We supply grounds-care machines to councils and housing estates, whose staff mow steep banks in summer and clear paths in winter.
They want one remote-controlled tracked mower with a snow blower, so that the operator stands clear of the machine.

1. Volume: 300 machines a year.
2. Size: it passes a 1,050 mm gate and fits a trailer bay 1,900 mm long and 950 mm high. Mass with the snow equipment is under 250 kg.
3. Mowing: a strip at least 450 mm wide, with the cutting height set by radio from 30 to 130 mm.
4. Snow: a path at least 500 mm wide in snow 450 mm deep, thrown at least 8 m.
5. Dealers fit their own discharge chute. Its base takes three M4 screws, evenly spaced on a 145 mm circle. The operator aims it by hand over 180 degrees.
6. Travel: at least 3.5 km/h on the level. It climbs 15 degrees for 15 minutes at a time and 25 degrees for a minute, and stays put on 35 degrees with the power off.
7. The snow scraping edge takes a rearward push of 1,000 N.
8. A four-hour shift with refuelling but no recharging. The electrical system is 24 V, to suit our chargers.
9. Use from -15 to +35 °C, in rain and road salt.
10. A stop button on the machine, and loss of radio, both stop travel and both working tools. Nothing restarts by itself.
11. Two people take the snow equipment off for summer with hand tools, within an hour.
12. Works cost: under 5,500 euros.
13. We have general fabrication, machining, finishing and assembly shops. Regional suppliers offer castings, mouldings, pressings, forgings, gears, springs and electronics.

**Design reasoning**

**What banks and snow ask of the drive**

I size at the 250 kg limit, a weight of 2,450 N, and take rolling drag as a tenth of the load on the ground. A 15 degree climb needs 2,450 × (0.259 + 0.097) = 870 N, and 25 degrees needs 1,260 N. Holding on 35 degrees takes 1,410 N. The other hard case is the 1,000 N push on the scraping edge, far ahead of the frame.

**Tracks, and a deck between them**

Four wheels with contact patches of 100 × 150 mm would press on the ground with 41 kPa. Two tracks 150 mm wide, with 640 mm between their end idlers, bring that to 13 kPa, so I choose tracks. The mowing deck hangs between them. The frame is 620 mm wide outside and the tensioners' bolt heads make the machine 942 mm, which leaves room for a 520 mm cut.

**Two engines and a small battery**

Travel by battery alone would need about 1.5 kW for four hours, or 6 kWh. That is some 170 kg of lead-acid cells. Hydrostatic drive adds pumps, motors, a tank and a cooler, which the cost aim doesn't allow. I take electric travel, with a generator on the mower engine and two 12 V, 12 Ah batteries as a buffer.

One engine could serve blade and blower in turn, but its drive would have to leave a deck that moves at least 100 mm and reach the front. A second stock engine, about 16 kg, stands behind and above the blower and comes off with the snow equipment.

**Torque at the sprockets**

The sprocket has 11 teeth for a 60 mm track pitch, so its working radius is 105 mm.

- 15 degrees: 870 × 0.105 / 2 = 46 N m a side, against 48 rated.
- 25 degrees: 66 N m, against 130 peak. The current is about 32 × 66 / 48 = 44 A, under each output's 50 A fuse.
- Parked on 35 degrees: 74 N m. A 4 N m spring brake ahead of the 28:1 gearbox holds 112.

At 105 rpm the machine travels 105 × 0.66 m a minute, or 4.2 km/h. The motors sit high on offset gearboxes, inside the frame and clear of the track.

Each idler moves 20 mm inward, to let the track on, and 12 mm outward to tighten it. The rear idler still clears the sprocket's teeth by 9 mm at the inner end.

**A frame that resists twist**

Each track stands 80 mm outside its wall and tries to roll it over. The walls are 3 mm S355, laser-cut and bent. Open flanges would twist, so liners close the rails and the front channel to boxes. Ribs of 6 mm carry the tracks' moment up into the rails. A 2 g jolt loads them to an estimated 230 MPa. S235 yields at 235, too thin a margin on a bank, so walls, liners, ribs and both cross channels are S355, which gives 355 / 230 = 1.5. That is against yield only: welds in S355 tire as soon as in S235, so their fatigue has to be worked out. At 300 frames a year, laser, brake and welding need no large tools, which serves the cost aim.

**Keeping the cut level**

A deck hinged at its rear edge would tilt by about 18 degrees to move its blade the 100 mm that the brief asks. I hang it on four bell cranks with 132 mm arms, joined as a parallelogram, so it stays level from 20 to 150 mm.

With about 47 kg hanging, the cranks need 47 × 9.81 × 0.132 = 61 N m. Two 1,500 N actuators on a lever of at least 59 mm give 177 N m, and one alone gives 88. Full travel takes 72 mm of their 75 mm stroke, at 6 mm/s. Their screws lock themselves.

**Blade and generator from one shaft**

The blade is 4 mm wear steel on a keyed hub. The hub also carries a belt groove of 106 mm pitch diameter, which turns the generator's 60 mm pulley at about 4,950 rpm. The belt runs inside a 32 mm riser, above the deck and out of the grass. A hatch larger than both pulleys lets it be changed from below. The engine has a heavy flywheel, for which I allow 2 kg: a light one would need the blade's inertia to run, and the blade comes off in winter.

**Snow: a slow auger and a fast impeller**

A single fast auger would be simpler, but it would strike hidden kerbs at throwing speed. Two stages separate the jobs. Pulleys of 56 and 190 mm turn the impeller at 1,060 rpm, with a tip speed of about 17 m/s. The engine's rated 12 N m becomes 41 N m there, against a need of 35.

A two-start worm and a 20-tooth bronze wheel slow the augers to 106 rpm. Each auger has an M6 bolt necked to 4 mm at both shear planes: 2 × 12.6 mm² × 250 MPa × 10 mm = 63 N m. A stone should cost a bolt and spare the gears, but the strength of the wheel's teeth at both bolts' 126 N m is still to be calculated.

A belt slackened by hand would be the cheapest clutch, but it can't let go when the radio fails. An 80 N m electromagnetic clutch at the impeller does.

**Carrying the head**

A stand hooks over the front channel and is held by eight M8 bolts. The edge push, 246 mm under the stand plate's lower edge, gives 246 N m. A 45 kg head 400 mm ahead adds 353 N m at a 2 g jolt. The four upper bolts, 66 mm over that edge, share this at about 2.3 kN each. Two low bolts keep the edge from lifting when the head rides on its skids.

The head hangs on a 14 mm bar and is locked by two M10 bolts in welded nuts. The chute crank's guide is open upward, so the crank leaves with the head. The dealer's chute screws to a toothed ring, which a hand-cranked worm turns and holds.

Bare, the blower belt would rise 160 mm over the stand, with the engine pulley in reach of a hand. A hood of 2 mm sheet covers it there, and lifts off once two M6 bolts are out. Below, the belt runs between the drum's back and the stand's web, with side plates beside it and a welded pan behind and under the large pulley.

**Processes for 300 a year**

Flat and bent sheet is laser-cut, except the punched rear panel. Wheels and sprockets are sand-cast, then machined at their hubs; the wheels are also turned on the tread. Presses form the skids, the auger flights and the embossed bucket sides. Engines, tracks, gearmotors, actuators, clutch and generator are bought as stock units, which also serves the cost aim. Most steel is powder-coated or zinc-plated against salt, and the running gear has sealed bearings.

**Wiring that fails to a stop**

The stop button drops a self-holding relay. Traction and clutch open, the brakes close and both ignitions are earthed. Lost radio does the same, and only the arming button restores power. The mower's fuel valve also closes without current.

The 125 A main fuse links the two batteries, so no lead is ahead of it. Cables leave the rear box through glands. The generator's 17 mm cable hangs in a wide bend that follows the deck, and the blower's leads are clipped along the right rail.

**Assembly and service**

Frame, running gear and tracks come first, then the control box and batteries. The deck goes in from below with its engine and generator already on it. Stand, head, blower belt and the belt's hood come last. Six screws free the control box's hood and lay the wiring open from above.

**Check against the brief**

- Size: met without the dealer's chute, 942 mm wide, 1,683 long and 833 high. The wider bucket, with 2 mm sides and 22 mm skids, will make that width about 990 mm. The chute may stand up to 435 mm above its collar, or must come off for the trailer.
- Mass: about 230 kg, which leaves 20 kg for the wider bucket, the blade's clutch and the dealer's chute. Whether that is enough isn't shown: their masses must be added up, and the machine weighed with all three.
- Mowing: met, 520 mm wide and 20 to 150 mm high.
- Snow width and depth: the bucket is large enough for the path, with 592 mm between its sides and a top edge at 574 mm. Travel in 450 mm of snow isn't met, as the tracks run outside that path, over uncleared snow. The bucket must clear the machine's full 942 mm, within the 1,050 mm gate. Torque, mass and the frame's twist have to be worked out for it, and travel tested at a slower pace, as the same pace would ask 35 × 942 / 592 = 56 N m of an impeller that gets 41.
- Throw: to be tested with a dealer's chute.
- Chute: met, three M4 threads and 180 degrees. The screws must end within the 4 mm ring. The chute's base must pass over the 136 mm collar band and stay under 156 mm across to clear the worm, which dealers have to confirm.
- Speed: met, 4.2 km/h, or 3.6 with the gearbox that the slopes need.
- Slopes: met for the brakes, and 25 degrees is within the motors' peak torque. At 15 degrees the rated torque is only 4% above the need, and soft ground with a drag of a sixth would ask 54 N m, which is over the rating. The motors need a gearbox of about 32:1, for 55 N m and 3.6 km/h, and their heating on both slopes is to be tested. At 15 degrees travel and controls draw about 69 A and the generator gives 53, so 15 minutes takes 4 Ah from the batteries. At their 3.6 A charging limit they need over an hour to get it back. The climb needs the generator's full output, which thick grass may not leave, so the 15 minutes are to be tested while mowing. Engine lubrication on slopes, balance with the head on, and the tracks' grip are also to be tested.
- Edge push: met at the stand's bolts, with 2.3 kN on each of the upper four, where an M8 of even class 4.6 yields at 8.8 kN; the whole head is to be tested.
- Shift: to be tested. The mower engine must run in winter too. 24 V is met.
- Cold and salt: to be tested.
- Stop: the circuit meets it for travel. The blower loses its drive, but its impeller has no brake, so its run-down must be calculated and timed. The need isn't met for the blade, which coasts until it gets its clutch and brake. The stop relay must feed that clutch too, and the blade's stopping time is to be tested.
- Removal within an hour: to be tested.
- Cost: not costed, so the 5,500 euros aren't shown; bought parts and shop hours have to be priced before release. Stock units and mostly tool-free sheet work serve it.

Weak spots remain. The blade has no clutch, so it turns whenever the generator does; in winter it comes off, and its middle bolt and washer go back to hold the hub. As it also turns on the way to a bank, it must get an electromagnetic clutch with a brake that leaves the generator running; room and current for it have to be worked out. Thick grass asks 15 N m, the mower engine's peak, and leaves nothing for the generator. The climb's 69 A would then empty the batteries in 10 minutes at best, so the controller must count the ignition's pulses on its earthing lead and slow the tracks when the engine sags, which eases both loads but isn't in the model yet. Frame stress is estimated at 210 MPa in the front corners with the head on one skid, and at 230 MPa at the ribs in a 2 g jolt. Both places need strain gauges on the first frame. The wider bucket's skids stand further out and raise the front corners' stress to about 210 × 942 / 592 = 334 MPa, against the 355 at which S355 yields, so those corners must be stiffened too.

The model that follows doesn't yet have the wider bucket with its stiffer front corners, the blade's clutch and brake, the motors' 32:1 gearboxes or the controller's pulse count, and no machine is released without them.

design.py (build123d, millimetres) builds the pieces and their assembly, and ends with product, the parts list, where each made piece names the folder of its shop programs. Its other words: bodies: what moves as one, the first standing still; joins: how the copies of a body hold; joints: a tree, each at 0 in the pose drawn; stops: copies that meet at the end of a range; loops: pins that close a linkage; couples: gears, screws, belts and cables; springs: their two ends; cables: drawn only; order: each copy with the way it comes from, and how far; show: about six seconds of the product at work; yearly: how many are made in a year; spec: the ratings, loads, sizes and flows of such a product; drives: what moves each axis. Part 1 of 5:

FILE: design.py
"""Remote-controlled tracked mower with a two-stage snow blower. x runs to the rear, y to the right, z up."""
import cmath
import math
from functools import cache

from build123d import *


SIDES = (-1, 1)  # left, right
X, Y, Z = Vector(1, 0, 0), Vector(0, 1, 0), Vector(0, 0, 1)
CLEAR = {3: 3.4, 4: 4.5, 5: 5.5, 6: 6.6, 8: 9, 10: 11}  # clearance holes
UNF = 9.53  # 3/8-24
PITCH = {3: 0.5, 4: 0.7, 5: 0.8, 6: 1, 8: 1.25, UNF: 1.06, 10: 1.5, 22: 1.5, 25: 1.5, 32: 1.5}
LEAD_IN = 0.5
PLAY = 0.3  # beside pivoting plates
SLIP = 0.4  # a side, where one coated weldment slips into another and bolts draw it in
WELD_GAP = 0.5  # where a seam takes up a bend's scatter
SHAFT_GRIP, HOUSING_GRIP = 0.01, 0.02  # interference of bearing seats, k5 and N7

# Frame
WALL_Y, WALL_T, WALL_LOW, WALL_FRONT = 310, 3, 128, -195
NOSE_X, TAIL_X, RAIL_Z, RAIL_W = -372, 368, 333, 28
CHANNEL_Z, CHANNEL_W = 246, 30
CHANNEL_HALF = WALL_Y - RAIL_W
CROSS_BOLT_Z, CROSS_BOLT_Y = 312, (-255, -172, 172, 255)
TOP_BOLT_X, TOP_BOLT_Y = 18, 208
LOW_BOLT_Y, LOW_BOLT_Z = 126, 262.5  # just inside the stand's cheeks: they hold its plate's lower edge when the head rides on its skids
SPARE_HOLE, RAIL_LUG = (-301, 286), (-182, 308)
DOUBLER_T, RIB_T, RIB_W = 5, 6, 22
RIB_FLARE, RIB_LAP = 38, 8  # a rib widens above the deck's highest place, and reaches this far up the liner
LINER_FRONT = NOSE_X + WALL_T + WELD_GAP  # liners close the rails and the front channel to boxes, against the tracks' and the blower's twist

# Tracks, 150 x 60 x 32
TRACK_Y, TRACK_W, LINKS = 390, 150, 32
BAND, CORD, TREAD, HORN, POCKET_W = 15, 7, 14, 20, 17
WHEEL_R, WHEEL_W, WHEEL_HUB_D, WHEEL_HUB_W, WHEEL_WEB = 70, 24, 50, 48, 8
AXLE_Z = WHEEL_R + BAND + TREAD
BEAM_X, IDLER_OFF = 22, 320
WHEEL_X = (BEAM_X - IDLER_OFF, BEAM_X, BEAM_X + IDLER_OFF)
BEAM_T, BEAM_HALF_H, BEAM_TIP, BEAM_TOP = 4, 38, 355, 305
AXLE_SPAN = 108  # over the spacers
TENSION_SLOT = (-20, 12)  # an idler goes this far inward and outward: 67 mm of slack to lift the horns over a wheel, with the rear one still 9 mm from the sprocket's teeth
CHEEK_OFF = AXLE_SPAN / 2 + SLIP + BEAM_T
BEAM_Y, INNER_Y = TRACK_Y + CHEEK_OFF, TRACK_Y - CHEEK_OFF
TAB_X, TAB_L = (-200, 200), 30  # tabs of the inner plate that stand in slots of the beam and set the fork's width
GUSSET_X = (-110, 120)
LUG_OFF, LUG_T, EYE_T, EYE_WASHER_T, EYE_L = 215, 6, 12, 4, 130
EYE_OFF, ROLLER_WASHER_T = EYE_WASHER_T + EYE_T / 2, 2
B6003, B6001, B61904, B6203, B51104 = (17, 35, 10), (12, 28, 8), (20, 37, 9), (17, 40, 12), (20, 35, 10)
SEAL, SLEEVE = (20, 35, 7), (20, 26, 20, 32, 3)
AXLE_TAP, AXLE_SPACER, SPACER_FLOOR = 20, (25, 22, 17.1), 3  # the spacer's outside, nose and bore
AXLE_L = AXLE_SPAN - 2 * SPACER_FLOOR
AXLE_SLIP, WHEEL_GRIP, WHEEL_FLOAT = 0.015, 0.015, 0.2  # g6 on the standing axle, M7 in the turning wheel, and the room at each side of an inner ring
SPROCKET_X, SPROCKET_Z, SPROCKET_R, SPROCKET_TEETH, SPROCKET_T, TOOTH_H = 234, 266, 98, 11, 14, 12
SPROCKET_HUB_D, SPROCKET_HUB_W, DRIVE_D = 46, 48, 20
MOTOR_RISE, MOTOR_D, MOTOR_L = 72, 105, 105
BRAKE_D, BRAKE_L = 84, 34
MOTOR_Z = SPROCKET_Z + MOTOR_RISE
MOTOR_HOLES = ((-46, -2), (46, -2), (-24, -42), (24, -42))
DRIVE_SHOULDER = TRACK_Y - SPROCKET_HUB_W / 2 - WALL_Y
KEYS = {17: (5, 3, 2.3), 20: (6, 3.5, 2.8), 22.2: (4.76, 2.6, 2.3)}  # by shaft: width, depth in shaft, depth in hub; DIN 6885, and 3/16 in square on 7/8 in
END_WASHER_T = 3

# Deck lift: a parallelogram of bell cranks; angles are from +x, upward
PIVOT_X, PIVOT_Z = (-268, 36), 298
CRANK_Y, CRANK_T = 262, 6
LIFT_RANGE = (-10, 50)  # from the 150 mm cut down to the 20 mm cut
HANGER_ARM = cmath.rect(132, math.radians(10))
RAM_ARM = cmath.rect(72, math.radians(115))
TIE_ARM = cmath.rect(78, math.radians(95))
BAR_ARM = cmath.rect(118, math.radians(100))
BUSH_D, BUSH_FLANGE_D, BUSH_FLANGE_T, BUSH_BORE = 16, 24, 3, 10.2
BUSH_L = CRANK_T + 2 * PLAY
BOSS_L, BOSS_BORE, BAR_D = WALL_Y - WALL_T - CRANK_Y - BUSH_L / 2, 10.5, 20
HANGER_PIN_D = 10
HANGER_PLAY = 1  # at each side of a crank, for the scatter in the widths of deck and cross bar
HANGER_BUSH_L = CRANK_T + 2 * HANGER_PLAY
RAM_Y, RAM_EYE_W, RAM_PIN_D, EAR_T, RAM_TUBE_END = 293, 12, 10, 3, 139
EAR = complex(-45, 358)
RAM_EYE = complex(PIVOT_X[0], PIVOT_Z) + RAM_ARM
RAM_L = abs(RAM_EYE - EAR)
STUD_D, STUD_SPIGOT = 18, 12
STUD_L = RAM_Y - RAM_EYE_W / 2 - PLAY - CRANK_Y - CRANK_T / 2
FORK_W, FORK_SLOT, FORK_L, TIE_ROD_L = 16, 32, 48, 235
E_CLIPS = {8: (6, 12, 0.7), 10: (8, 16, 1)}  # DIN 6799 by pin: groove, outside, thickness

# Deck
BLADE_X, CUT_D, CUT_Z = -30, 520, 128
DECK_Z, DECK_T, DECK_R, DECK_FRONT, SKIRT_LOW = 178, 3, 276, -346, 118
LIP_LOW, OUTLET_ANGLE = 124, 35  # the steel lip ends under the blade; the skirts end this far to each side of the rear
BAFFLE_X, BAFFLE_RIM = 318, 4  # behind the blade's axis, and the deck's edge beyond the baffle
FLAP_T, FLAP_LOW, STRIP_T, FLAP_BOLT_Z = 4, 110, 3, 156
FLAP_BOLT_Y = [49 * k for k in range(-5, 6)]
MOWER_PCD, MOWER_SHAFT_D, MOWER_SHOULDER, MOWER_END, MOWER_KEY_L, MOWER_LEAN = 203, 22.2, 5, 62, 38, 195  # the stock 7/8 x 2 7/16 in crank end
RISER_H, RISER_X, RISER_HALF, RISER_FOOT = 32, (-125, 250), 110, 26
RISER_BOLTS = [(x, s * (RISER_HALF + 15)) for x in (-100, 60, 220) for s in SIDES]
RISER_Z = DECK_Z + RISER_H
GENERATOR_X, GENERATOR_SHAFT_D, GENERATOR_SLIDE = 132, 17, (-22, 11)  # it slides inward to fit the belt and outward to take it up, as ISO 155 asks
GENERATOR_FOOT, GENERATOR_HOLE_OFF = (100, 164, 20), (25, 68)
GENERATOR_HOLES = [(i * GENERATOR_HOLE_OFF[0], k * GENERATOR_HOLE_OFF[1]) for i in SIDES for k in SIDES]
JACK_X, JACK_TAP, NUT_BAR_T = GENERATOR_X + GENERATOR_FOOT[0] / 2 + GENERATOR_SLIDE[1] + 3, 30, 6
HATCH = [(0, 0, 70), (GENERATOR_X - BLADE_X + GENERATOR_SLIDE[1], 0, 45)]  # the belt comes down through it, past both pulleys
COVER_T, COVER_LAP, COVER_HOLES = 2, 22, ((-58, 57), (70, 72), (195, 52))
COVER_BOLTS = [(x, s * y) for s in SIDES for x, y in COVER_HOLES]
BLADE_T, BLADE_W, BLADE_BEVEL, BLADE_CRANK, CRANK_SPAN = 4, 56, 30, 14, (70, 125)
EDGE_FROM, EDGE_Y, WING_SPAN, WING_L, WING_ANGLE = 150, 36, (175, 250), 26, 25
BLADE_SCREW_R, BLADE_TAP, HUB_PILOT, HUB_D, HUB_BOLT_L = 29, 15, 32, 76, 31.75
HUB_Z = CUT_Z + BLADE_CRANK + BLADE_T
HUB_H = RISER_Z - MOWER_SHOULDER - HUB_Z
HUB_PITCH_D, GENERATOR_PITCH_D, SMALL_PITCH_D, LARGE_PITCH_D = 106, 60, 56, 190
BELT_H, BELT_ABOVE, GROOVE_DEPTH, GROOVE_ANGLE, PULLEY_W = 8, 2, 11, 34, 18
DECK_BELT_W, BLOWER_BELT_W = 9.7, 12.7  # ISO 4183 SPZ groove; RMA 4L groove
DECK_BELT_Z = HUB_Z + HUB_H - PULLEY_W / 2

# Batteries and control box
BATTERY, BATTERY_X, BATTERY_Z, BATTERY_TOP, BOX_T = (98, 151, 95), 254, 264, 383, 2
BATTERY_HALF_X, BATTERY_HALF_Y, LID_HALF_Y = 53, 153, 170
PAD_AT, PAD_T, GUARD_T, PACKER_T = (10, 117), 25, 4, 6
POLE_OFF, POLE_H, LUG_H, LINK_H = (-34, 62.5), 3, 2, 6
GROMMET, BATTERY_LEAD_Z = (25, 19, 31, 2.2), 366  # hole, bore, flange and its thickness
AERIAL_AT, AERIAL_HOLE = (-20, 163), 6.5
LID_SCREWS = [(dx, s * 163) for s in SIDES for dx in (-40, 40)]
BOX_LOW, BOX_TOP, BOX_TOP_X, BOX_REAR, BOX_KNEE = 208, 470, 449, 550, 378
HOOD_LIP, HOOD_SCREW_Y, HOOD_SCREW_Z, HOOD_SCREW_S, LEDGE_W = 26, (-260, 0, 260), 452, 16, 26
EAVE = 2  # the hood lies on the end plates and stands this far over them
SEAL_LEDGE_W, HOOD_SEAL, SEAL_GAP = 18, (15, 3), 2  # foam tape on a ledge inside each end, squeezed by a third
DRAIN_D, DRAINS = 6, [(x, s * 296) for x in (384, 538) for s in SIDES]  # one in each corner of the floor
PANEL_Z, PANEL_W, PANEL_H, PANEL_T, WINDOW = 293, 580, 154, 1.5, (540, 122)
PANEL_SCREWS = [(y, z) for y in (-250, 0, 250) for z in (-69, 69)]
DEVICE_HOLE, DEVICE_NUT_H = 22.3, 6
STOP_AT, LAMP_AT, BUTTONS_AT, CAPS_AT = (90, -18), (148, 42), ((148, -16), (210, -16)), ((8, 42), (8, -22))
ROCKER_AT, ROCKER_CUT, METER_AT, METER_CUT = (88, 43), (30, 22), (210, 43), (46, 26)
LOUVRE, LOUVRE_Y, LOUVRE_PITCH, LOUVRES = (100, 8, 3.5), -108, 11, 10
FAN_AT, FAN_HOLES, FAN_W, FAN_T, FILTER_T, SOCKET_AT = (468, 322), 71.5, 80, 25, 3, (450, 412)
SOCKET_SCREWS, SOCKET_T = ((-20, 0), (20, 0)), 3
GLANDS = {32: (36, 25), 25: (30, 18)}  # by thread: flats, bore
GLAND_L, GLAND_THREAD_L = 28, 9
GLANDS_AT = ((-272, 398), (272, 398), (0, BATTERY_LEAD_Z))
LOW_GLANDS_AT = [(y, 229) for y in (-200, 222, 272)]  # generator, mower engine, blower
GLAND_SOCKET_D, GLAND_SOCKET_L, GLAND_SPIGOT, GLAND_TAP = 30, 36, 27, 12  # a socket takes each low gland out from under the rear channel, where a spanner turns it
REGULATOR_SCREWS = ((-42, 396), (-81, 345))
FLOOR_X, FLOOR_Z = 432, BOX_LOW + BOX_T
DRIVER_Y, BOARD_Y = -125, 65
CONTACTORS_AT, FUSES_AT, RECEIVER_AT = ((0, -235), (62, 254)), (-3, 195), (62, 195)  # traction and starter
DRIVER_HOLES = [(x, y) for x in (-40, 40) for y in (-55, 55)]
PAIR_HOLES = ((-25, 0), (25, 0))
BOARD, STANDOFF_H = (100, 190, 1.6), 10
BOARD_HOLES = [*((x, y) for x in (-45, 45) for y in (-91, 91)), (42, 0)]
UNIT_Z, UNIT_STUD = FLOOR_Z + STANDOFF_H, 8  # the board and every unit stand clear of the floor
TERMINALS = {"lift": (43, -68), "traction": (43, -28), "supply": (43, 18), "panel": (43, 56), "mower": (17, 88), "blower": (-19, 88)}
PLUGS = {"driver": (-24, -88), "receiver": (-38, 66)}
LEAD_D, CLIP_HOLE, CLIP_Z, LINER_CLIPS, CHANNEL_CLIP = 5, 6.5, 266, (-190, 0, 190), (190, 312)
CHAIN_X, CHAIN_HOLE_Z, CHAIN_HOLE_D, CHAIN_BAR_T, CHAIN_LINKS = 378, 195, 8, 3, 5
CHAIN_Y = [28 * k for k in range(-8, 9)]

# Stand and blower engine
STAND_T, CHEEK_T, CHEEK_Y = 4, 5, 146
PLATFORM_Z, PLATFORM_X, PLATFORM_HALF = 472, (-460, -206), 170
COLUMN_X, COLUMN_HOLE_Z, COLUMN_LOW, WASHER_T = -497, (165, 218, 284, 323), 112, 1.6
COLUMN_BOLT_Z = COLUMN_HOLE_Z[1:]
ADAPTER_TOP, HEAD_BOLT, HOOK, HOOK_D = 444, (-574, 215), (-585, 420), 14
WEB_X, WEB_Z = -462, (300, 448)
BELT_GUARD_T, BELT_GUARD_X, BELT_GUARD_HALF, BELT_GUARD_H = 2, (-533, -464, -440), 64, 174  # x of the hood's front, and of its rear edge before and over the platform
GUARD_FOOT_FRONT, GUARD_BOLTS = -590, [(HOOK[0] + 36, s * 124) for s in SIDES]
PAN_FRONT, PAN_Z, PAN_NOTCH = -600, 114, (104, 132, 266)  # the notch's sides and its foot
ENGINE_X, ENGINE_Y, SHAFT_H, ENGINE_SHAFT = -425, 10, 106, (20, 53)
ENGINE_FEET, FOOT_T = [(x, y) for x in (37, 113) for y in (-96, 66)], 18
SHAFT_Z = PLATFORM_Z + SHAFT_H
BELT_X, ENGINE_PULLEY_L = -500, 79
ARM_PIVOT, ROLLER_AT, SPRING_EYE = (92, 322), (59, 395), (106, 430)  # y, z
POST_HOLES = [(y, SPRING_EYE[1]) for y in (-104, -117, -130)]  # the spring's post moves outward as the belt beds in
SPRING_POST, POST_D, POST_ROOT = POST_HOLES[0], 14, 10
ROLLER_D, ROLLER_W, ARM_X, SPRING_X = 76, 20, -480, -476
SPRING_WIRE, SPRING_D, SPRING_COILS, SPRING_FREE = 2.5, 22, 37, 108

# Blower head
AUGER_X, AUGER_Z, AUGER_R, AUGER_SHAFT_D, AUGER_SHAFT_HALF = -898, 194, 152, 20, 290
MODULE, WHEEL_TEETH, WORM_STARTS, LEAD_ANGLE = 3, 20, 2, 12
WORM_WHEEL_D, THROAT_D, WORM_WHEEL_W = 71, 69, 18
WORM_D, WORM_HALF, WORM_CENTRES, BACKLASH = 29, 26, 46.4, 0.3
WHEEL_BOSS_D, WHEEL_BOSS_W, SHEAR_NECK = 36, 36, 4
THRUST_COLLAR, THRUST_COLLAR_L = (20.1, 25, 30), 3  # bore, nose, outside
WORM_LEAD = math.pi * WORM_STARTS * MODULE / math.cos(math.radians(LEAD_ANGLE))
IMPELLER_Z = AUGER_Z + WORM_CENTRES
BUCKET_HALF, BUCKET_T, EMBOSS, EMBOSS_SLOPE = 296, 2, 6, 12
BACK = [(-836, 22), (-669, 131, 183), (-804, 430, 150), (-942, 574, 170), (-1096, 574, 4), (-1096, 558)]
SIDE_OUTLINE = [*BACK[:4], (-1096, 574, 3), (-1058, 125, 110), (-975, 28, 60)]
SIDE_PANEL = [(-1074, 556, 24), (-1040, 140, 80), (-985, 68, 36), (-885, 106, 200), (-800, 84, 40), (-724, 150, 90), (-770, 345, 380), (-955, 556, 130)]
UPPER_FIELD = [(-1016, 430, 18), (-1008, 262, 16), (-915, 302, 200), (-803, 278, 17), (-925, 425, 120)]
LOWER_FIELD = [(-1004, 116, 20), (-890, 130, 400), (-790, 118, 20), (-778, 172, 50), (-830, 255, 90), (-925, 275, 90), (-1004, 215, 70)]
SIDE_DOT, SIDE_SQUARES, CUTTER_BOLT, TOP_HOLE = (-948, 352, 34), ((-981, 477), (-1039, 443)), (-1046, 520), (-1055, 230)
END_BOLT_R, END_FLANGE_D, END_FLANGE_T, END_BOSS_D, END_BOSS_L = 41, 100, 3, 38, 21
SKID_X, SKID_L, SKID_H, SKID_DEPTH, SKID_T, SKID_BOLT_OFF, SKID_BOLT_Z = -882, 140, 84, 22, 3, 38, 46
SKID_SLOT = (-5, 19)  # a skid goes this far up and down from where it stands: the scraper from the ground to 22 mm over it
SCRAPER_T, SCRAPER_SPAN, SCRAPER_BOLT_S = 4, (-37, 34), 20
SCRAPER_BOLT_Y = [130 * k for k in range(-2, 3)]
TOOL_S, TOOL_RISE, CLIP_SCREW_OFF = 107, 27, 28
DRUM_R, DRUM_X, DRUM_BACK_T, BRACKET_T, BRACKET_Z = 162, -612, 5, 3, (188, 434)
DRUM_SEAM_X, DRUM_SEAM_GAP, NECK_LOW = -756, 0.1, 89
HOUSING_D, HOUSING_L, BEARING_X, PULLEY_SPACER = 50, 64, -560, (24, 17.2, 7)
CLUTCH_D, CLUTCH_HUB_D, STOP_PIN_R, STOP_PIN_D = 132, 44, 78, 10
IMPELLER_R, IMPELLER_DISC_D, IMPELLER_T, IMPELLER_X, PADDLES = 152, 250, 3, -618, 3
IMPELLER_HUB_D, IMPELLER_HUB_BORE, IMPELLER_HUB_L, ROLL_PIN_X = 30, 20.2, 140, (-745, -725)
SHAFT_D, SHAFT_REAR_X, SHAFT_TAP, PULLEY_KEY_X, PULLEY_KEY_L = 19.95, -492, 20, -516, 25
TUBE_D, TUBE_BORE, TUBE_Y, SHEAR_Y, SHEAR_HOLE, SHEAR_SINK = 27, 20.6, (51, 268), 156, 6.2, 8  # the inner end stays off the gear case's seal over the auger's whole end float
FLIGHT_Y, FLIGHT_T, FLIGHT_RISE, FLIGHT_OFF, FLIGHT_SPAN, FLIGHT_TEETH, FLIGHT_INNER, SPOKE_ANGLES = (100, 214), 5, 54, 70, 85, 6, 84, (85, 44)
CASE_FLANGE_T, CASE_HALF_W, CASE_ROOM_R, CASE_ROOM_W, BARREL_R, CASE_BOLT_R = 10, 46, 38.5, 12.2, 25, 51
SLEEVE_Y, BOSS_ROOM_R = WHEEL_BOSS_W / 2 + 0.2 + SLEEVE[4], WHEEL_BOSS_D / 2 + 1
# Seats along the worm as from, to, radius. Both radial bearings float by 1 mm each way, and the thrust bearing's shaft washer turns in a relief
CASE_SEATS = [(-45, -35, 14), (-35, -28, 12), (-28, 25, 19), (25, 36, 18.5), (36, 43, 19), (43, 48, 17.5), (48, 51, 12), (51, 58, 17.5), (58, 60, 12)]
DOWELS, DOWEL_D, DOWEL_L = ((-20, 79), (23, -45.5)), 6, 16
DOWEL_TIGHT, DOWEL_SLIP = DOWEL_D - HOUSING_GRIP, DOWEL_D + 0.03  # the dowels stay in the right half, and the left one slides on them
GREASE_PLUG, GREASE_BOSS_H = (-31, 0), 27
CASE_BOLTS = [(-44, 79), (4, 79), (52, 79), (52, 13), *((CASE_BOLT_R * math.cos(math.radians(a)), CASE_BOLT_R * math.sin(math.radians(a))) for a in (165, 215, 270, 325))]

# Chute collar and its hand drive; the chute itself is not fitted
COLLAR_X, COLLAR_Y, COLLAR_R, COLLAR_TOP = -688, -96, 63, 515
RING_Z, RING_T, RING_MODULE, RING_TEETH, BAND_T = 501, 4, 3, 54, 5
CHUTE_WORM_D, CHUTE_WORM_HALF, CHUTE_PIN_OFF, CHUTE_ROD_D, CHUTE_THROW = 36, 20, 27, 10, 80
CHUTE_WORM_CHAMFER = 7  # to below the root, so that the thread ends blunt
CHUTE_PIN_WAY = Vector(0, 1, 1).normalized()  # slanted, so that it is driven in over the ring
CHUTE_ROD_Y = COLLAR_Y - (RING_MODULE * RING_TEETH + CHUTE_WORM_D) / 2
WORM_BOX_HALF, WORM_BOX_T, WORM_BOX_Y, WORM_BOX_Z = 36, 2, (-36, 13), (-33, 31)
WORM_BOX_SCREWS = ((-18, -14), (18, -14))
ROD_GUIDE_X, ROD_GUIDE_RISE, CHUTE_CRANK_X = -216, 9, -188
ROD_COLLAR_D, ROD_COLLAR_W = 20, 10  # DIN 705


# ---------------------------------------------------------------- sketching and placing

def xy(point):
    return point.real, point.imag


def polar(radius, degrees):
    return xy(cmath.rect(radius, math.radians(degrees)))


def square(pitch, x=0, y=0):
    return [(x + i * pitch / 2, y + k * pitch / 2) for i in SIDES for k in SIDES]


def turns(points, closed):
    """Each corner of a polygon with the way into it and the angle that it turns to the left."""
    spots = [complex(*p[:2]) for p in points]
    for i, spot in enumerate(spots):
        before, after = spot - spots[i - 1], spots[(i + 1) % len(spots)] - spot
        if not closed and i in (0, len(spots) - 1):
            before = after = after if i == 0 else before
        yield spot, before / abs(before), cmath.phase(after / before), (*points[i], 0)[2]


def inset(points, by, closed=True):
    """The polygon moved to its left, with its corner radii."""
    return [(*xy(spot + way * by * (1j - math.tan(turn / 2))), r and r - by * math.copysign(1, turn)) for spot, way, turn, r in turns(points, closed)]


def trace(points, closed=True):
    """Lines through the points; a third number rounds that corner."""
    edges, ends = [], []
    for spot, way, turn, r in turns(points, closed):
        start = spot - way * r * math.tan(abs(turn) / 2)
        centre = start + way * 1j * math.copysign(r, turn)
        ends.append([centre + (start - centre) * cmath.rect(1, turn * f) for f in (0, 0.5, 1)])
    for i, (start, middle, end) in enumerate(ends):
        if (closed or i) and abs(start - ends[i - 1][2]) > 1e-6:
            edges.append(Edge.make_line(xy(ends[i - 1][2]), xy(start)))
        if abs(end - start) > 1e-6:
            edges.append(Edge.make_three_point_arc(xy(start), xy(middle), xy(end)))
    return Wire(edges)


def contour(points):
    face = Face(trace(points))
    return face if face.normal_at().Z > 0 else -face


def strip(points, thickness):
    """Section of a bent sheet that lies to the left of the points."""
    return contour([*points, *inset(points, thickness, False)[::-1]])


def wrap_angles(circles):
    """Where a band that runs anticlockwise round circles (x, y, r) meets and leaves each; r < 0 presses it from outside."""
    leaves = []
    for (x0, y0, r0), (x1, y1, r1) in zip(circles, [*circles[1:], circles[0]]):
        step = complex(x1 - x0, y1 - y0)
        leaves.append(cmath.phase(step) - math.acos((r0 - r1) / abs(step)))
    return [(meet, math.copysign(1, c[2]) * ((math.copysign(1, c[2]) * (leave - meet)) % math.tau)) for c, meet, leave in zip(circles, [leaves[-1], *leaves], leaves)]


def wrap(circles):
    arcs = [[xy(complex(x, y) + cmath.rect(r, meet + turn * f)) for f in (0, 0.5, 1)] for (x, y, r), (meet, turn) in zip(circles, wrap_angles(circles))]
    return Wire([e for i, arc in enumerate(arcs) for e in (Edge.make_line(arcs[i - 1][2], arc[0]), Edge.make_three_point_arc(*arc))])


def hull(*circles):
    return Face(wrap(circles))


def holes(diameter, points):
    with Locations(*points):
        Circle(diameter / 2, mode=Mode.SUBTRACT)


def slots(diameter, travel, points, angle=0):
    with Locations(*points):
        SlotCenterToCenter(travel, diameter, rotation=angle, mode=Mode.SUBTRACT)


def pad(face, plane, start, end, mode=Mode.ADD):
    """Extrudes a face, or a list of them, on a plane between two heights."""
    extrude([plane.offset(start) * f for f in (face if isinstance(face, list) else [face])], amount=end - start, dir=plane.z_dir, mode=mode)


def spin(profile, plane=Plane.XY, mode=Mode.ADD):
    """Revolves (radius, height) points about the plane's normal."""
    revolve(plane * (Plane.XZ * contour(profile)), Axis(plane.origin, plane.z_dir), mode=mode)


def rod(diameter, start, end, mode=Mode.ADD):
    step = Vector(end) - Vector(start)
    add(Solid.make_cylinder(diameter / 2, step.length, Plane(start, z_dir=step)), mode=mode)


def bore(diameter, start, end):
    rod(diameter, start, end, Mode.SUBTRACT)


def discs(diameter, points):
    return [Pos(*p) * Face(Wire.make_circle(diameter / 2)) for p in points]


def oblong(x0, x1, y0, y1, r=0):
    return [(x0, y0, r), (x1, y0, r), (x1, y1, r), (x0, y1, r)]


def block(x0, x1, y0, y1, z0, z1, r=0, plane=Plane.XY, mode=Mode.ADD):
    pad(contour(oblong(x0, x1, y0, y1, r)), plane, z0, z1, mode)


def fins(outline, plane, first, pitch, count, thickness):
    extrude([plane.offset(first + k * pitch) * contour(outline) for k in range(count)], amount=thickness, dir=plane.z_dir)


def tiers(outline, levels, plane=Plane.XY):
    """A solid through one outline at (height, inset) levels."""
    return Solid.make_loft([plane.offset(z) * trace(inset(outline, by)) for z, by in levels], ruled=True)


def tapped(size, mouth, way, depth):
    """A blind tapped hole: the thread, the core hole behind it, and the drill's point."""
    core = (size - PITCH[size]) / 2
    floor = depth + 3 * PITCH[size]
    spin([(0, 0), (size / 2, 0), (size / 2, depth), (core, depth), (core, floor), (0, floor + 0.6 * core)], Plane(mouth, z_dir=way), Mode.SUBTRACT)


def hub_keyway(shaft, z0, z1):
    width, _, depth = KEYS[shaft]
    block(0, shaft / 2 + depth, -width / 2, width / 2, z0, z1, mode=Mode.SUBTRACT)


def shaft_keyway(shaft, middle, length):
    width, depth, _ = KEYS[shaft]
    pad(hull((0, middle - (length - width) / 2, width / 2), (0, middle + (length - width) / 2, width / 2)), Plane.YZ, shaft / 2 - depth, shaft, Mode.SUBTRACT)


def v_groove(pitch_d, z, width):
    top, flank = pitch_d / 2 + BELT_ABOVE, math.tan(math.radians(GROOVE_ANGLE / 2))
    foot = width / 2 - GROOVE_DEPTH * flank
    return [(top, z - width / 2), (top - GROOVE_DEPTH, z - foot), (top - GROOVE_DEPTH, z + foot), (top, z + width / 2)]


def at(x, y, z, way=Z, across=None):
    """A place whose own z points along way."""
    return Location(Plane((x, y, z), x_dir=across or (Y if abs(way.X) > 0.9 else X), z_dir=way))


def upright(y, x=0, z=0):
    """A plate sketched in side view, with its middle at y."""
    return at(x, y, z, -Y)


def crosswise(x, y=0, z=0):
    """A plate sketched in rear view, with its middle at x."""
    return at(x, y, z, X)


def on_back(leg, s, y=0, out=0):
    """On the outside of the bucket's back, s along one of its legs; its own x runs to the right."""
    a, b = (complex(*p[:2]) for p in BACK[leg:leg + 2])
    way = (b - a) / abs(b - a)
    spot, normal = a + way * (s - 1j * out), -1j * way
    return at(spot.real, y, spot.imag, Vector(normal.real, 0, normal.imag), Y)


# ---------------------------------------------------------------- standard parts

HEXAGON = {3: (5.5, 2, 2.4, 4), 4: (7, 2.8, 3.2, 5), 5: (8, 3.5, 4.7, 6.2), 6: (10, 4, 5.2, 7), 8: (13, 5.3, 6.8, 9.2), UNF: (14.3, 6), 10: (16, 6.4, 8.4, 11.4)}  # flats, head, nut, lock nut


def hexagon(flats, z0, z1):
    corner = flats / math.sqrt(3)
    edge = 0.5 * (corner - flats / 2)
    pad(contour([polar(corner, 60 * k) for k in range(6)]), Plane.XY, z0, z1)
    for z, way in ((z0, 1), (z1, -1)):
        spin([(flats / 2 - 0.05, z), (flats, z), (flats, z + way * edge * 7)], mode=Mode.SUBTRACT)


def shank(size, length):
    spin([(0, 0), (size / 2, 0), (size / 2, 0.6 - length), (size / 2 - 0.6, -length), (0, -length)])


@cache
def make_bolt(size, length):
    with BuildPart() as part:
        hexagon(HEXAGON[size][0], 0, HEXAGON[size][1])
        shank(size, length)
    return part.part


@cache
def make_shear_bolt():
    """Necked where it crosses the shaft's surface, so that it shears at 63 N m; the two together load the wheel's keyway to 140 MPa."""
    with BuildPart() as part:
        add(make_bolt(6, 35))
        for s in SIDES:
            z = (s * AUGER_SHAFT_D - TUBE_D) / 2
            spin(oblong(SHEAR_NECK / 2, 4, z - 0.8, z + 0.8), mode=Mode.SUBTRACT)
    return part.part


@cache
def make_nut(size, nylon=True):
    flats, _, height, overall = HEXAGON[size]
    with BuildPart() as part:
        hexagon(flats, 0, height)
        if nylon:
            spin([(0, height), (0.47 * flats, height), (0.47 * flats, overall - 0.6), (0.4 * flats, overall), (0, overall)])
        bore(size, (0, 0, 0), (0, 0, overall))
    return part.part


@cache
def make_pan_screw(size, length):
    r, height = {3: (2.8, 2.4), 4: (4, 3.1)}[size]
    with BuildPart() as part:
        spin([(0, 0), (r, 0), (r, 0.45 * height), (0.6 * r, height), (0, height)])
        for a, b in ((0.5 * r, 0.4), (0.4, 0.5 * r)):
            block(-a, a, -b, b, 0.5 * height, height, mode=Mode.SUBTRACT)
        shank(size, length)
    return part.part


@cache
def make_case_screw():
    with BuildPart() as part:
        spin([(0, 0), (5, 0), (5, 5.4), (4.5, 6), (0, 6)])
        pad(contour([polar(2.9, 60 * k) for k in range(6)]), Plane.XY, 2.7, 6, Mode.SUBTRACT)
        shank(6, 20)
    return part.part


@cache
def make_ring(inside, outside, height):
    """Washers, spacers and the rings of bearings."""
    with BuildPart() as part:
        Cylinder(outside / 2, height, align=(Align.CENTER, Align.CENTER, Align.MIN))
        bore(inside, (0, 0, 0), (0, 0, height))
    return part.part


@cache
def make_pin(diameter, length):
    """Threaded rod, set screws and spring pins, from z = 0 down."""
    with BuildPart() as part:
        shank(diameter, length)
    return part.part


def race(bearing):
    return round(bearing[0] + 0.32 * (bearing[1] - bearing[0]), 1)


def make_inner_ring(bearing):
    return make_ring(bearing[0], race(bearing), bearing[2])


def make_outer_ring(bearing):
    return make_ring(race(bearing) + 0.2, *bearing[1:])


@cache
def make_key(shaft, length, square_ends=False):
    """Lies in a shaft along z, on its +x side."""
    width, depth, _ = KEYS[shaft]
    r, half = width / 2, length / 2
    with BuildPart() as part:
        pad(contour(oblong(-r, r, -half, half)) if square_ends else hull((0, r - half, r), (0, half - r, r)), Plane.YZ, shaft / 2 - depth, shaft / 2 - depth + width)
    return part.part


@cache
def make_e_clip(pin):
    groove, outside, thickness = E_CLIPS[pin]
    with BuildPart() as part:
        with BuildSketch():
            Circle(outside / 2)
            Circle(groove / 2, mode=Mode.SUBTRACT)
            add(contour(oblong(0, outside, -0.425 * groove, 0.425 * groove)), mode=Mode.SUBTRACT)
        extrude(amount=thickness)
    return part.part


def clip_end(pin, z):
    """Profile of a pin's end from its groove at z, upward."""
    groove, _, thickness = E_CLIPS[pin]
    top = z + thickness + 0.05
    return [(pin / 2, z), (groove / 2, z), (groove / 2, top), (pin / 2, top), (pin / 2, z + 3), (pin / 2 - 1, z + 4), (0, z + 4)]


@cache
def make_clevis_pin(pin, grip):
    with BuildPart() as part:
        spin([(0, -3), (pin / 2 + 2, -3), (pin / 2 + 2, 0), (pin / 2, 0), *clip_end(pin, grip)])
    return part.part


@cache
def make_eye_bolt():
    with BuildPart() as part:
        Cylinder(10, EYE_T)
        rod(10, (0, 0, 0), (EYE_L, 0, 0))
        Hole(5.1)
    return part.part


@cache
def make_fork():
    half = FORK_W / 2
    with BuildPart() as part:
        pad(contour([(-10, -half, 7), (FORK_SLOT + 5, -half), (FORK_SLOT + 5, half), (-10, half, 7)]), Plane.XY, -half, half)
        rod(14, (FORK_SLOT, 0, 0), (FORK_L, 0, 0))
        block(-11, FORK_SLOT, -half, half, -4, 4, mode=Mode.SUBTRACT)
        bore(8, (FORK_SLOT, 0, 0), (FORK_L, 0, 0))
        Hole(4.05)
    return part.part


@cache
def make_sleeve():
    inside, outside, length, flange, flange_t = SLEEVE
    outside += 0.04  # r7, for an H7 bore
    with BuildPart() as part:
        spin([(inside / 2 + 0.04, -flange_t), (flange / 2, -flange_t), (flange / 2, 0), (outside / 2, 0), (outside / 2, length - flange_t - LEAD_IN),
              (outside / 2 - LEAD_IN, length - flange_t), (inside / 2 + 0.04, length - flange_t)])
    return part.part


@cache
def make_seal():
    inside, outside, width = (v / 2 for v in SEAL)
    with BuildPart() as part:
        spin([(outside + 0.1, 0), (outside + 0.1, 2 * width), (inside + 0.8, 2 * width), (inside - 0.3, 3), (inside - 0.3, 2), (inside + 2.5, 2), (inside + 2.5, 5), (outside - 2, 5), (outside - 2, 0)])
    return part.part


@cache
def make_circlip():
    with BuildPart() as part:
        with BuildSketch():
            Circle(21.2)
            Circle(17.3, mode=Mode.SUBTRACT)
            add(contour([(0, 0), polar(30, -14), polar(30, 14)]), mode=Mode.SUBTRACT)
        extrude(amount=1.75)
    return part.part


def make_belt(circles, width):
    """A V-belt whose pitch line runs round the circles."""
    foot = width / 2 - BELT_H * math.tan(math.radians(GROOVE_ANGLE / 2))
    section = contour([(BELT_ABOVE, -width / 2), (BELT_ABOVE, width / 2), (BELT_ABOVE - BELT_H, foot), (BELT_ABOVE - BELT_H, -foot)])
    angles = wrap_angles(circles)
    ends = [[Plane(xy(complex(x, y) + cmath.rect(r, a)), x_dir=xy(cmath.rect(1, a)), z_dir=xy(cmath.rect(1, a - math.pi / 2))) for a in (meet, meet + turn)]
            for (x, y, r), (meet, turn) in zip(circles, angles)]
    with BuildPart() as part:
        for i, ((x, y, r), (_, turn)) in enumerate(zip(circles, angles)):
            run = ends[i][0].origin - ends[i - 1][1].origin
            extrude(ends[i - 1][1] * section, amount=run.length, dir=run.normalized())
            revolve(ends[i][0] * section, Axis((x, y, 0), (0, 0, math.copysign(1, r))), abs(math.degrees(turn)))
    return part.part


DECK_BELT = [(0, 0, HUB_PITCH_D / 2), (GENERATOR_X - BLADE_X, 0, GENERATOR_PITCH_D / 2)]
BLOWER_BELT = [(0, IMPELLER_Z, LARGE_PITCH_D / 2), (*ROLLER_AT, -ROLLER_D / 2 - BELT_ABOVE), (ENGINE_Y, SHAFT_Z, SMALL_PITCH_D / 2)]


# ---------------------------------------------------------------- frame

SIDE_VIEW = Plane((0, 0, 0), x_dir=X, z_dir=-Y)
REAR_VIEW = Plane.YZ


@cache
def make_left_wall():
    """Its outer face lies at y = 0."""
    bend, notch = 2 * WALL_T, MOTOR_D / 2 + 2.5
    with BuildPart() as part:
        with BuildSketch(SIDE_VIEW):
            add(contour([(NOSE_X + bend, CHANNEL_Z), (WALL_FRONT - 30, CHANNEL_Z, 20), (WALL_FRONT, CHANNEL_Z - 30, 10), (WALL_FRONT, WALL_LOW, 8), (290, WALL_LOW, 8),
                         (TAIL_X - bend, BOX_LOW, 8), (TAIL_X - bend, RAIL_Z - bend), (NOSE_X + bend, RAIL_Z - bend)]))
            holes(2 * notch, [(SPROCKET_X, MOTOR_Z)])
            holes(CLEAR[8], [(SPROCKET_X + x, SPROCKET_Z + z) for x, z in MOTOR_HOLES])
            holes(CLEAR[10], [(PIVOT_X[0], PIVOT_Z)])
            holes(14, [SPARE_HOLE])
        extrude(amount=-WALL_T)
        rail = strip([(RAIL_W, RAIL_Z), (0, RAIL_Z, bend), (0, RAIL_Z - bend)], WALL_T)
        pad(rail, REAR_VIEW, NOSE_X + bend + 3, SPROCKET_X - notch - 3)
        pad(rail, REAR_VIEW, SPROCKET_X + notch + 3, TAIL_X - bend - 3)
        pad(strip([(NOSE_X, RAIL_W), (NOSE_X, 0, bend), (NOSE_X + bend, 0)], WALL_T), Plane.XY, CHANNEL_Z, RAIL_Z - bend - 3)
        pad(strip([(TAIL_X - bend, 0), (TAIL_X, 0, bend), (TAIL_X, RAIL_W)], WALL_T), Plane.XY, CHANNEL_Z, RAIL_Z - bend - 3)
        # Both flanges run on to close the corner at the nose.
        block(NOSE_X, NOSE_X + bend + 3, bend + 1, RAIL_W, RAIL_Z - WALL_T, RAIL_Z)
        block(NOSE_X, NOSE_X + WALL_T, bend + 1, RAIL_W, RAIL_Z - bend - 3, RAIL_Z - WALL_T - 0.5)
    return part.part


def mirrored(piece, plane):
    with BuildPart() as part:
        add(piece)
        mirror(about=plane, mode=Mode.REPLACE)
    return part.part


@cache
def make_right_wall():
    return mirrored(make_left_wall(), Plane.XZ)


@cache
def make_cross_channel():
    height, bend = RAIL_Z - CHANNEL_Z, 2 * WALL_T
    with BuildPart() as part:
        pad(strip([(CHANNEL_W, height), (0, height, bend), (0, 0, bend), (CHANNEL_W, 0)], WALL_T), SIDE_VIEW, -CHANNEL_HALF, CHANNEL_HALF)
        for y in CROSS_BOLT_Y:
            bore(CLEAR[8], (0, y, CROSS_BOLT_Z - CHANNEL_Z), (WALL_T, y, CROSS_BOLT_Z - CHANNEL_Z))
        for s in SIDES:
            bore(CLEAR[8], (TOP_BOLT_X, s * TOP_BOLT_Y, height), (TOP_BOLT_X, s * TOP_BOLT_Y, height - WALL_T))
            bore(CLEAR[8], (0, s * LOW_BOLT_Y, LOW_BOLT_Z - CHANNEL_Z), (WALL_T, s * LOW_BOLT_Y, LOW_BOLT_Z - CHANNEL_Z))
    return part.part


LINER_X = sum(PIVOT_X) / 2


@cache
def make_rail_liner():
    """Midway between the pivots, whose bosses it carries; the wall lies toward +y, and the front end is welded to its nose flange"""
    half, height, floor, bend = LINER_X - LINER_FRONT, RAIL_Z - WALL_T - CHANNEL_Z, RAIL_W - WALL_T, 2 * WALL_T
    with BuildPart() as part:
        pad(strip([(0, height), (0, 0, bend), (floor, 0)], WALL_T), REAR_VIEW, -half, half)
        # The floor's cut corners clear the wall's bend and drain the rail
        pad([contour([(s * half, floor), (s * (half - bend), floor), (s * half, floor - bend)]) for s in SIDES], Plane.XY, 0, WALL_T, Mode.SUBTRACT)
        pad(discs(BUSH_FLANGE_D + 0.3, [(x - LINER_X, PIVOT_Z - CHANNEL_Z) for x in PIVOT_X]), SIDE_VIEW, -WALL_T, 0, Mode.SUBTRACT)
        pad(discs(CLIP_HOLE, [(x, CLIP_Z - CHANNEL_Z) for x in LINER_CLIPS]), SIDE_VIEW, -WALL_T, 0, Mode.SUBTRACT)
    return part.part


@cache
def make_channel_liner():
    with BuildPart() as part:
        with BuildSketch():
            Rectangle(2 * CHANNEL_HALF, RAIL_Z - CHANNEL_Z - 2 * WALL_T)
            holes(CLIP_HOLE, [(CHANNEL_CLIP[0], CHANNEL_CLIP[1] - (RAIL_Z + CHANNEL_Z) / 2)])
        plate(WALL_T)
    return part.part


CLIP_RISE = 1.5 + LEAD_D / 2 + 0.25


@cache
def make_cable_clip():
    """Holds two leads that run along x; its barbed stem snaps through the sheet under z = 0"""
    stem, eye = CLIP_HOLE / 2 - 0.05, LEAD_D / 2 + 0.25
    with BuildPart() as part:
        block(-LEAD_D - 2, LEAD_D + 2, 0, 2 * CLIP_RISE, -4, 4, 1.5, REAR_VIEW)
        pad(hull((-eye, CLIP_RISE, eye), (eye, CLIP_RISE, eye)), REAR_VIEW, -4, 4, Mode.SUBTRACT)
        spin([(0, 0), (stem, 0), (stem, -WALL_T), (stem + 0.5, -WALL_T), (stem - 1, -WALL_T - 4), (0, -WALL_T - 4)])
    return part.part


@cache
def make_wall_rib():
    """Takes a gusset's moment up into the rail; hangs from the liner at the wall, and is welded round the liner's bend onto its web"""
    drop, web = CHANNEL_Z - WALL_LOW - 2, RAIL_W - WALL_T + WELD_GAP
    with BuildPart() as part:
        with BuildSketch():
            add(contour([(0, 0), (0, -drop), (10, -drop), (RIB_W, 40 - drop), (RIB_W, -RIB_FLARE, 60),
                         (web + RIB_T, 0, 10), (web + RIB_T, RIB_LAP, 4), (web, RIB_LAP), (web, 0, 2 * WALL_T)]))
        plate(RIB_T)
    return part.part


@cache
def make_rail_lug():
    """Hangs from z = 0 outside the wall, and ends over the track"""
    with BuildPart() as part:
        with BuildSketch():
            add(contour([(0, 0), (0, -44), (12, -44, 3), (12, 0, 3)]))
        plate(BEAM_T)
    return part.part


TENSION_TRAVEL, SLOT_OFF = TENSION_SLOT[1] - TENSION_SLOT[0], IDLER_OFF + sum(TENSION_SLOT) / 2


def beam_side(top):
    """Sketches one cheek of a track beam, with the idlers' slots and the roller's hole."""
    r = (top + BEAM_HALF_H) / 2
    add(hull((r - BEAM_TIP, top - r, r), (BEAM_TIP - r, top - r, r)))
    slots(CLEAR[10], TENSION_TRAVEL, [(s * SLOT_OFF, 0) for s in SIDES])
    holes(CLEAR[10], [(0, 0)])


@cache
def make_track_beam():
    """About the roller's axis; its top reaches from the wall at y = 0 outward."""
    reach, wheel, bend = BEAM_Y - WALL_Y, TRACK_Y - WALL_Y, 2 * BEAM_T
    with BuildPart() as part:
        with BuildSketch(SIDE_VIEW.offset(-reach)):
            beam_side(BEAM_HALF_H - bend)
        extrude(amount=BEAM_T)
        pad(strip([(reach, BEAM_HALF_H - bend), (reach, BEAM_HALF_H, bend), (0, BEAM_HALF_H)], BEAM_T), REAR_VIEW, -BEAM_TOP, BEAM_TOP)
        with BuildSketch(Plane.XY.offset(BEAM_HALF_H)):
            for x, travel in ((-SLOT_OFF, TENSION_TRAVEL), (0, 0), (SLOT_OFF, TENSION_TRAVEL)):
                with Locations((x, wheel)):
                    SlotOverall(2 * WHEEL_R + 20 + travel, WHEEL_W + 16)
            with Locations(*[(x, INNER_Y + BEAM_T / 2 - WALL_Y) for x in TAB_X]):
                Rectangle(TAB_L + 0.4, BEAM_T + 0.2)
        extrude(amount=-BEAM_T, mode=Mode.SUBTRACT)
    return part.part


def plate(thickness):
    """Extrudes the pending sketch evenly about its plane."""
    extrude(amount=thickness / 2, both=True)


@cache
def make_beam_plate():
    with BuildPart() as part:
        with BuildSketch():
            beam_side(BEAM_HALF_H - BEAM_T)
            with Locations(*[(x, BEAM_HALF_H - BEAM_T) for x in TAB_X]):
                Rectangle(TAB_L, 2 * BEAM_T)
        plate(BEAM_T)
    return part.part


@cache
def make_gusset():
    with BuildPart() as part:
        with BuildSketch():
            add(contour([(0, 0), (45, 0), (45, 6), (6, 62), (0, 62)]))
        plate(BEAM_T)
    return part.part


@cache
def make_tension_lug():
    with BuildPart() as part:
        with BuildSketch():
            add(contour([(0, -18), (22, -14, 7), (22, 14, 7), (0, 18)]))
            holes(CLEAR[10], [(EYE_OFF, 0)])
        plate(LUG_T)
    return part.part


@cache
def make_motor_doubler():
    """Stiffens the wall from the gearhead down to the track beam"""
    low = WALL_LOW + 4 - SPROCKET_Z
    with BuildPart() as part:
        with BuildSketch():
            add(contour([(-72, low, 8), (52, low, 8), (72, low + 24, 8), (72, 36, 8), (-72, 36, 8)]))
            holes(MOTOR_D + 5, [(0, MOTOR_RISE)])
            holes(CLEAR[8], MOTOR_HOLES)
        plate(DOUBLER_T)
    return part.part


@cache
def make_actuator_ear():
    foot = RAIL_Z - EAR.imag
    with BuildPart() as part:
        with BuildSketch():
            add(contour([(-18, foot), (48, foot), (48, foot + 3), (-9, 28, 12)]))
            holes(RAM_PIN_D + 0.3, [(0, 0)])
        plate(EAR_T)
    return part.part

def make_spacer(length, hole=BOSS_BORE):
    with BuildPart() as part:
        r = BUSH_FLANGE_D / 2
        spin([(hole / 2, 0), (r - LEAD_IN, 0), (r, LEAD_IN), (r, length - LEAD_IN), (r - LEAD_IN, length), (hole / 2, length)])
    return part.part


@cache
def make_pivot_boss():
    return make_spacer(BOSS_L)


@cache
def make_tapped_boss():
    """The rear pivot lies behind the track, so its bolt goes in from the inside"""
    with BuildPart() as part:
        add(make_spacer(BOSS_L, 0))
        tapped(10, (0, 0, BOSS_L), -Z, AXLE_TAP)
    return part.part


# ---------------------------------------------------------------- running gear

TRACK_WHEELS = [(WHEEL_X[0], AXLE_Z, WHEEL_R), (WHEEL_X[2], AXLE_Z, WHEEL_R), (SPROCKET_X, SPROCKET_Z, SPROCKET_R)]
SPROCKET_PHASE = math.degrees(wrap_angles(TRACK_WHEELS)[2][0] + wrap_angles(TRACK_WHEELS)[2][1] / 2)


def track_station(link):
    """The plane on the track's inner face, so many links on from the middle of the sprocket's wrap: x along, z outward."""
    legs = []
    for (x, z, r), (meet, turn), (x1, z1, r1), (meet1, _) in zip(TRACK_WHEELS, wrap_angles(TRACK_WHEELS), TRACK_WHEELS[1:] + TRACK_WHEELS, wrap_angles(TRACK_WHEELS)[1:] + wrap_angles(TRACK_WHEELS)):
        legs.append((turn * (r + CORD), complex(x, z), r, meet, 1 / (r + CORD)))
        legs.append((abs(complex(x1 - x, z1 - z) + cmath.rect(r1 - r, meet1)), complex(x, z), r, meet1, 0))
    total = sum(leg[0] for leg in legs)
    s = (total - legs[-1][0] - legs[-2][0] / 2 + link * total / LINKS) % total
    for length, centre, r, angle, curve in legs:
        if s <= length:
            out = cmath.rect(1, angle + s * curve)
            spot = centre + out * (r + (0 if curve else 1j * s))
            return Plane((spot.real, 0, spot.imag), x_dir=(-out.imag, 0, out.real), z_dir=(out.real, 0, out.imag))
        s -= length


@cache
def make_track():
    """Staggered bone-shaped lugs and the mould's seam outside; guide horns and the sprocket's pockets inside, each with a slit that lets the dirt out."""
    end = [(-9, -13), (-18, -23), (-18, -35), (-6, -35), (0, -30), (6, -35), (18, -35), (18, -23), (9, -13)]
    bone = [*end, *((-x, -y) for x, y in end)]
    with BuildPart() as lug:
        extrude(Pos(0, 0, BAND - 2) * contour(bone), amount=TREAD + 2, taper=9)
    with BuildPart() as horn:
        pad(contour([(-14, 1), (-6, -HORN), (6, -HORN), (14, 1)]), SIDE_VIEW, -7, 7)
    with BuildPart() as pocket:
        pad(contour([(-17, -3), (17, -3), (11, TOOTH_H + 0.5), (-11, TOOTH_H + 0.5)]), SIDE_VIEW, -POCKET_W / 2, POCKET_W / 2)
        block(-6, 6, -2, 2, 0, BAND + 2)
    with BuildPart() as part:
        pad(hull(*[(x, z, r + BAND) for x, z, r in TRACK_WHEELS]), SIDE_VIEW, -TRACK_W / 2, TRACK_W / 2)
        pad(hull(*[(x, z, r + BAND + 1) for x, z, r in TRACK_WHEELS]), SIDE_VIEW, -0.75, 0.75)
        pad(hull(*TRACK_WHEELS), SIDE_VIEW, -TRACK_W / 2, TRACK_W / 2, Mode.SUBTRACT)
        add([track_station(k + 0.25 * s + 0.5) * (Pos(0, s * 39) * lug.part.solid()) for k in range(LINKS) for s in SIDES])
        add([track_station(k + 0.5) * (Pos(0, s * (WHEEL_W / 2 + 9)) * horn.part.solid()) for k in range(LINKS) for s in SIDES])
        add([track_station(k) * pocket.part.solid() for k in range(LINKS)], mode=Mode.SUBTRACT)
        block(-500, 500, -TRACK_W, TRACK_W, -5, 0, mode=Mode.SUBTRACT)
    return part.part


def wheel_half(stock=0):
    """Half the section of an idler from its hub's face to the face of its rim."""
    hub, rim, web = WHEEL_HUB_W / 2 + stock, WHEEL_W / 2, WHEEL_WEB / 2
    return [(WHEEL_HUB_D / 2 - 1, hub), (WHEEL_HUB_D / 2, web, 4), (WHEEL_R - 11, web, 4), (WHEEL_R - 10, rim, 2)]


@cache
def make_wheel():
    hub, seat = WHEEL_HUB_W / 2, (B6003[1] - WHEEL_GRIP) / 2
    half = [(seat - 2, hub - B6003[2]), (seat, hub - B6003[2]), (seat, hub - LEAD_IN), (seat + LEAD_IN, hub), *wheel_half(), (WHEEL_R - 1, WHEEL_W / 2), (WHEEL_R, WHEEL_W / 2 - 2)]
    with BuildPart() as part:
        spin([*half, *((p[0], -p[1], *p[2:]) for p in half[::-1])])
    return part.part


AXLE_COLLAR, SPACER_NOSE = WHEEL_HUB_W / 2 - B6003[2] - WHEEL_FLOAT, WHEEL_HUB_W / 2 + WHEEL_FLOAT


@cache
def make_axle():
    """The inner rings slide on it between its collar and the spacers, so that no length error goes through the balls"""
    seat, end, shoulder = (B6003[0] - AXLE_SLIP) / 2, AXLE_L / 2, AXLE_COLLAR
    half = [(0, end), (seat - 0.6, end), (seat - 0.1, end - LEAD_IN), (seat - 0.1, WHEEL_HUB_W / 2 + 1), (seat, WHEEL_HUB_W / 2), (seat, shoulder), (seat + 2, shoulder)]
    with BuildPart() as part:
        spin([*half, *((r, -z) for r, z in half[::-1])])
        for s in SIDES:
            tapped(10, (0, 0, s * end), -s * Z, AXLE_TAP)
    return part.part


@cache
def make_axle_spacer():
    """A cap on the axle's end, about its nose. Its floor takes the bolt's clamp and spreads it beside the slot"""
    (r, nose, inside), length, hole = (d / 2 for d in AXLE_SPACER), AXLE_SPAN / 2 - SPACER_NOSE, BOSS_BORE / 2
    with BuildPart() as part:
        spin([(inside + LEAD_IN, 0), (nose, 0), (r, 2), (r, length), (hole, length), (hole, length - SPACER_FLOOR), (inside, length - SPACER_FLOOR), (inside, LEAD_IN)])
    return part.part


@cache
def sprocket_web():
    """The toothed disc with five windows, drafted from its middle."""
    step = 360 / SPROCKET_TEETH
    with BuildPart() as part:
        with BuildSketch():
            with BuildLine():
                for k in range(SPROCKET_TEETH):
                    a = k * step
                    Polyline(polar(SPROCKET_R, a - 7), polar(SPROCKET_R + TOOTH_H - 0.5, a - 3), polar(SPROCKET_R + TOOTH_H - 0.5, a + 3), polar(SPROCKET_R, a + 7))
                    ThreePointArc(polar(SPROCKET_R, a + 7), polar(SPROCKET_R, a + step / 2), polar(SPROCKET_R, a + step - 7))
            make_face()
        extrude(amount=SPROCKET_T / 2, taper=2)
        with PolarLocations(0, 5):
            add(tiers([(30, 0, 7), (*polar(82, -29), 9), (84, 0, 50), (*polar(82, 29), 9)], ((0, 0), (SPROCKET_T / 2, -0.3))), mode=Mode.SUBTRACT)
        mirror(about=Plane.XY)
    return part.part


def sprocket_hub(stock=0):
    r, half, web = SPROCKET_HUB_D / 2, SPROCKET_HUB_W / 2 + stock, SPROCKET_T / 2
    top = [(0, half), (r - 0.5, half), (r, web + 3), (r + 3, web)]
    return [*top, *((a, -z) for a, z in top[::-1])]


def chamfered_bore(diameter, z0, z1):
    r = diameter / 2
    spin([(0, z0), (r + LEAD_IN, z0), (r, z0 + LEAD_IN), (r, z1 - LEAD_IN), (r + LEAD_IN, z1), (0, z1)], mode=Mode.SUBTRACT)


@cache
def make_sprocket():
    with BuildPart() as part:
        add(sprocket_web())
        spin(sprocket_hub())
        chamfered_bore(DRIVE_D, -SPROCKET_HUB_W / 2, SPROCKET_HUB_W / 2)
        hub_keyway(DRIVE_D, -SPROCKET_HUB_W / 2, SPROCKET_HUB_W / 2)
    return part.part


@cache
def make_gearmotor_case():
    """About the output axis on the mounting face: the offset gearhead, and both end shields with their tie screws."""
    with BuildPart() as part:
        pad(hull((0, 0, 60), (0, MOTOR_RISE, 22)), Plane.XY, 0, 40)
        rod(52, (0, 0, 40), (0, 0, 46))
        motor = Plane((0, MOTOR_RISE, 0))
        spin([(0, 1), (MOTOR_D / 2 - 2, 1), (MOTOR_D / 2, -1), (MOTOR_D / 2, -12), (0, -12)], motor)
        spin([(0, 12 - MOTOR_L), (MOTOR_D / 2, 12 - MOTOR_L), (MOTOR_D / 2, 2 - MOTOR_L), (MOTOR_D / 2 - 4, -MOTOR_L), (0, -MOTOR_L)], motor)
        rod(60, (0, MOTOR_RISE, 0), (0, MOTOR_RISE, -MOTOR_L))
        ties = [polar(43, a) for a in (40, 140)]
        pad(discs(11, ties), motor, -3, 1, Mode.SUBTRACT)
        pad(discs(8, ties), motor, -3, 1)
        bore(25.1, (0, 0, 12), (0, 0, 46))
        for x, y in MOTOR_HOLES:
            bore(8, (x, y, 0), (x, y, 16))
    return part.part


@cache
def make_gearmotor_can():
    return make_ring(60, MOTOR_D - 5, MOTOR_L - 24)


@cache
def make_gearmotor_brake():
    """Stands on the motor's inner end shield, with its hand release toward +y."""
    r = BRAKE_D / 2
    with BuildPart() as part:
        spin([(0, 0), (r, 0), (r, BRAKE_L, 8), (0, BRAKE_L)])
        block(-5, 5, r - 4, r + 20, 12, 18, 2)
    return part.part


def keyed_shaft(diameter, root, shoulder, end, key_length, screw, shoulder_d):
    """The moving part of a bought motor or engine, along z, with keyway and tapped end."""
    with BuildPart() as part:
        rod(shoulder_d, (0, 0, root), (0, 0, shoulder))
        r = diameter / 2 - 0.015
        spin([(0, shoulder), (r, shoulder), (r, end - 1), (r - 1, end), (0, end)])
        shaft_keyway(diameter, (shoulder + end) / 2, key_length)
        bore(screw, (0, 0, end), (0, 0, end - 2.5 * screw))
    return part.part


DRIVE_END = DRIVE_SHOULDER + SPROCKET_HUB_W - 1


@cache
def make_gearmotor_shaft():
    return keyed_shaft(DRIVE_D, 12.1, DRIVE_SHOULDER, DRIVE_END, 36, 8, 25)


# ---------------------------------------------------------------- deck lift

def bell_crank():
    """Sketches what front and rear cranks share: the hub and the hanger's arm."""
    add(hull((0, 0, 19), (*xy(HANGER_ARM), 14)))


def crank_holes():
    holes(BUSH_D + 0.3, [(0, 0), xy(HANGER_ARM)])
    holes(8.3, [xy(TIE_ARM)])


@cache
def make_front_crank():
    with BuildPart() as part:
        with BuildSketch():
            bell_crank()
            add(hull((0, 0, 19), (*xy(TIE_ARM), 12), (*xy(BAR_ARM), 13), (*xy(RAM_ARM), 15)))
            crank_holes()
            holes(CLEAR[10], [xy(BAR_ARM)])
            holes(STUD_SPIGOT + 0.2, [xy(RAM_ARM)])
        plate(CRANK_T)
    return part.part


@cache
def make_rear_crank():
    knee = (10, 44, 12)  # bowed so that the fork clears it
    with BuildPart() as part:
        with BuildSketch():
            bell_crank()
            add(hull((0, 0, 19), knee))
            add(hull(knee, (*xy(TIE_ARM), 11)))
            crank_holes()
        plate(CRANK_T)
    return part.part
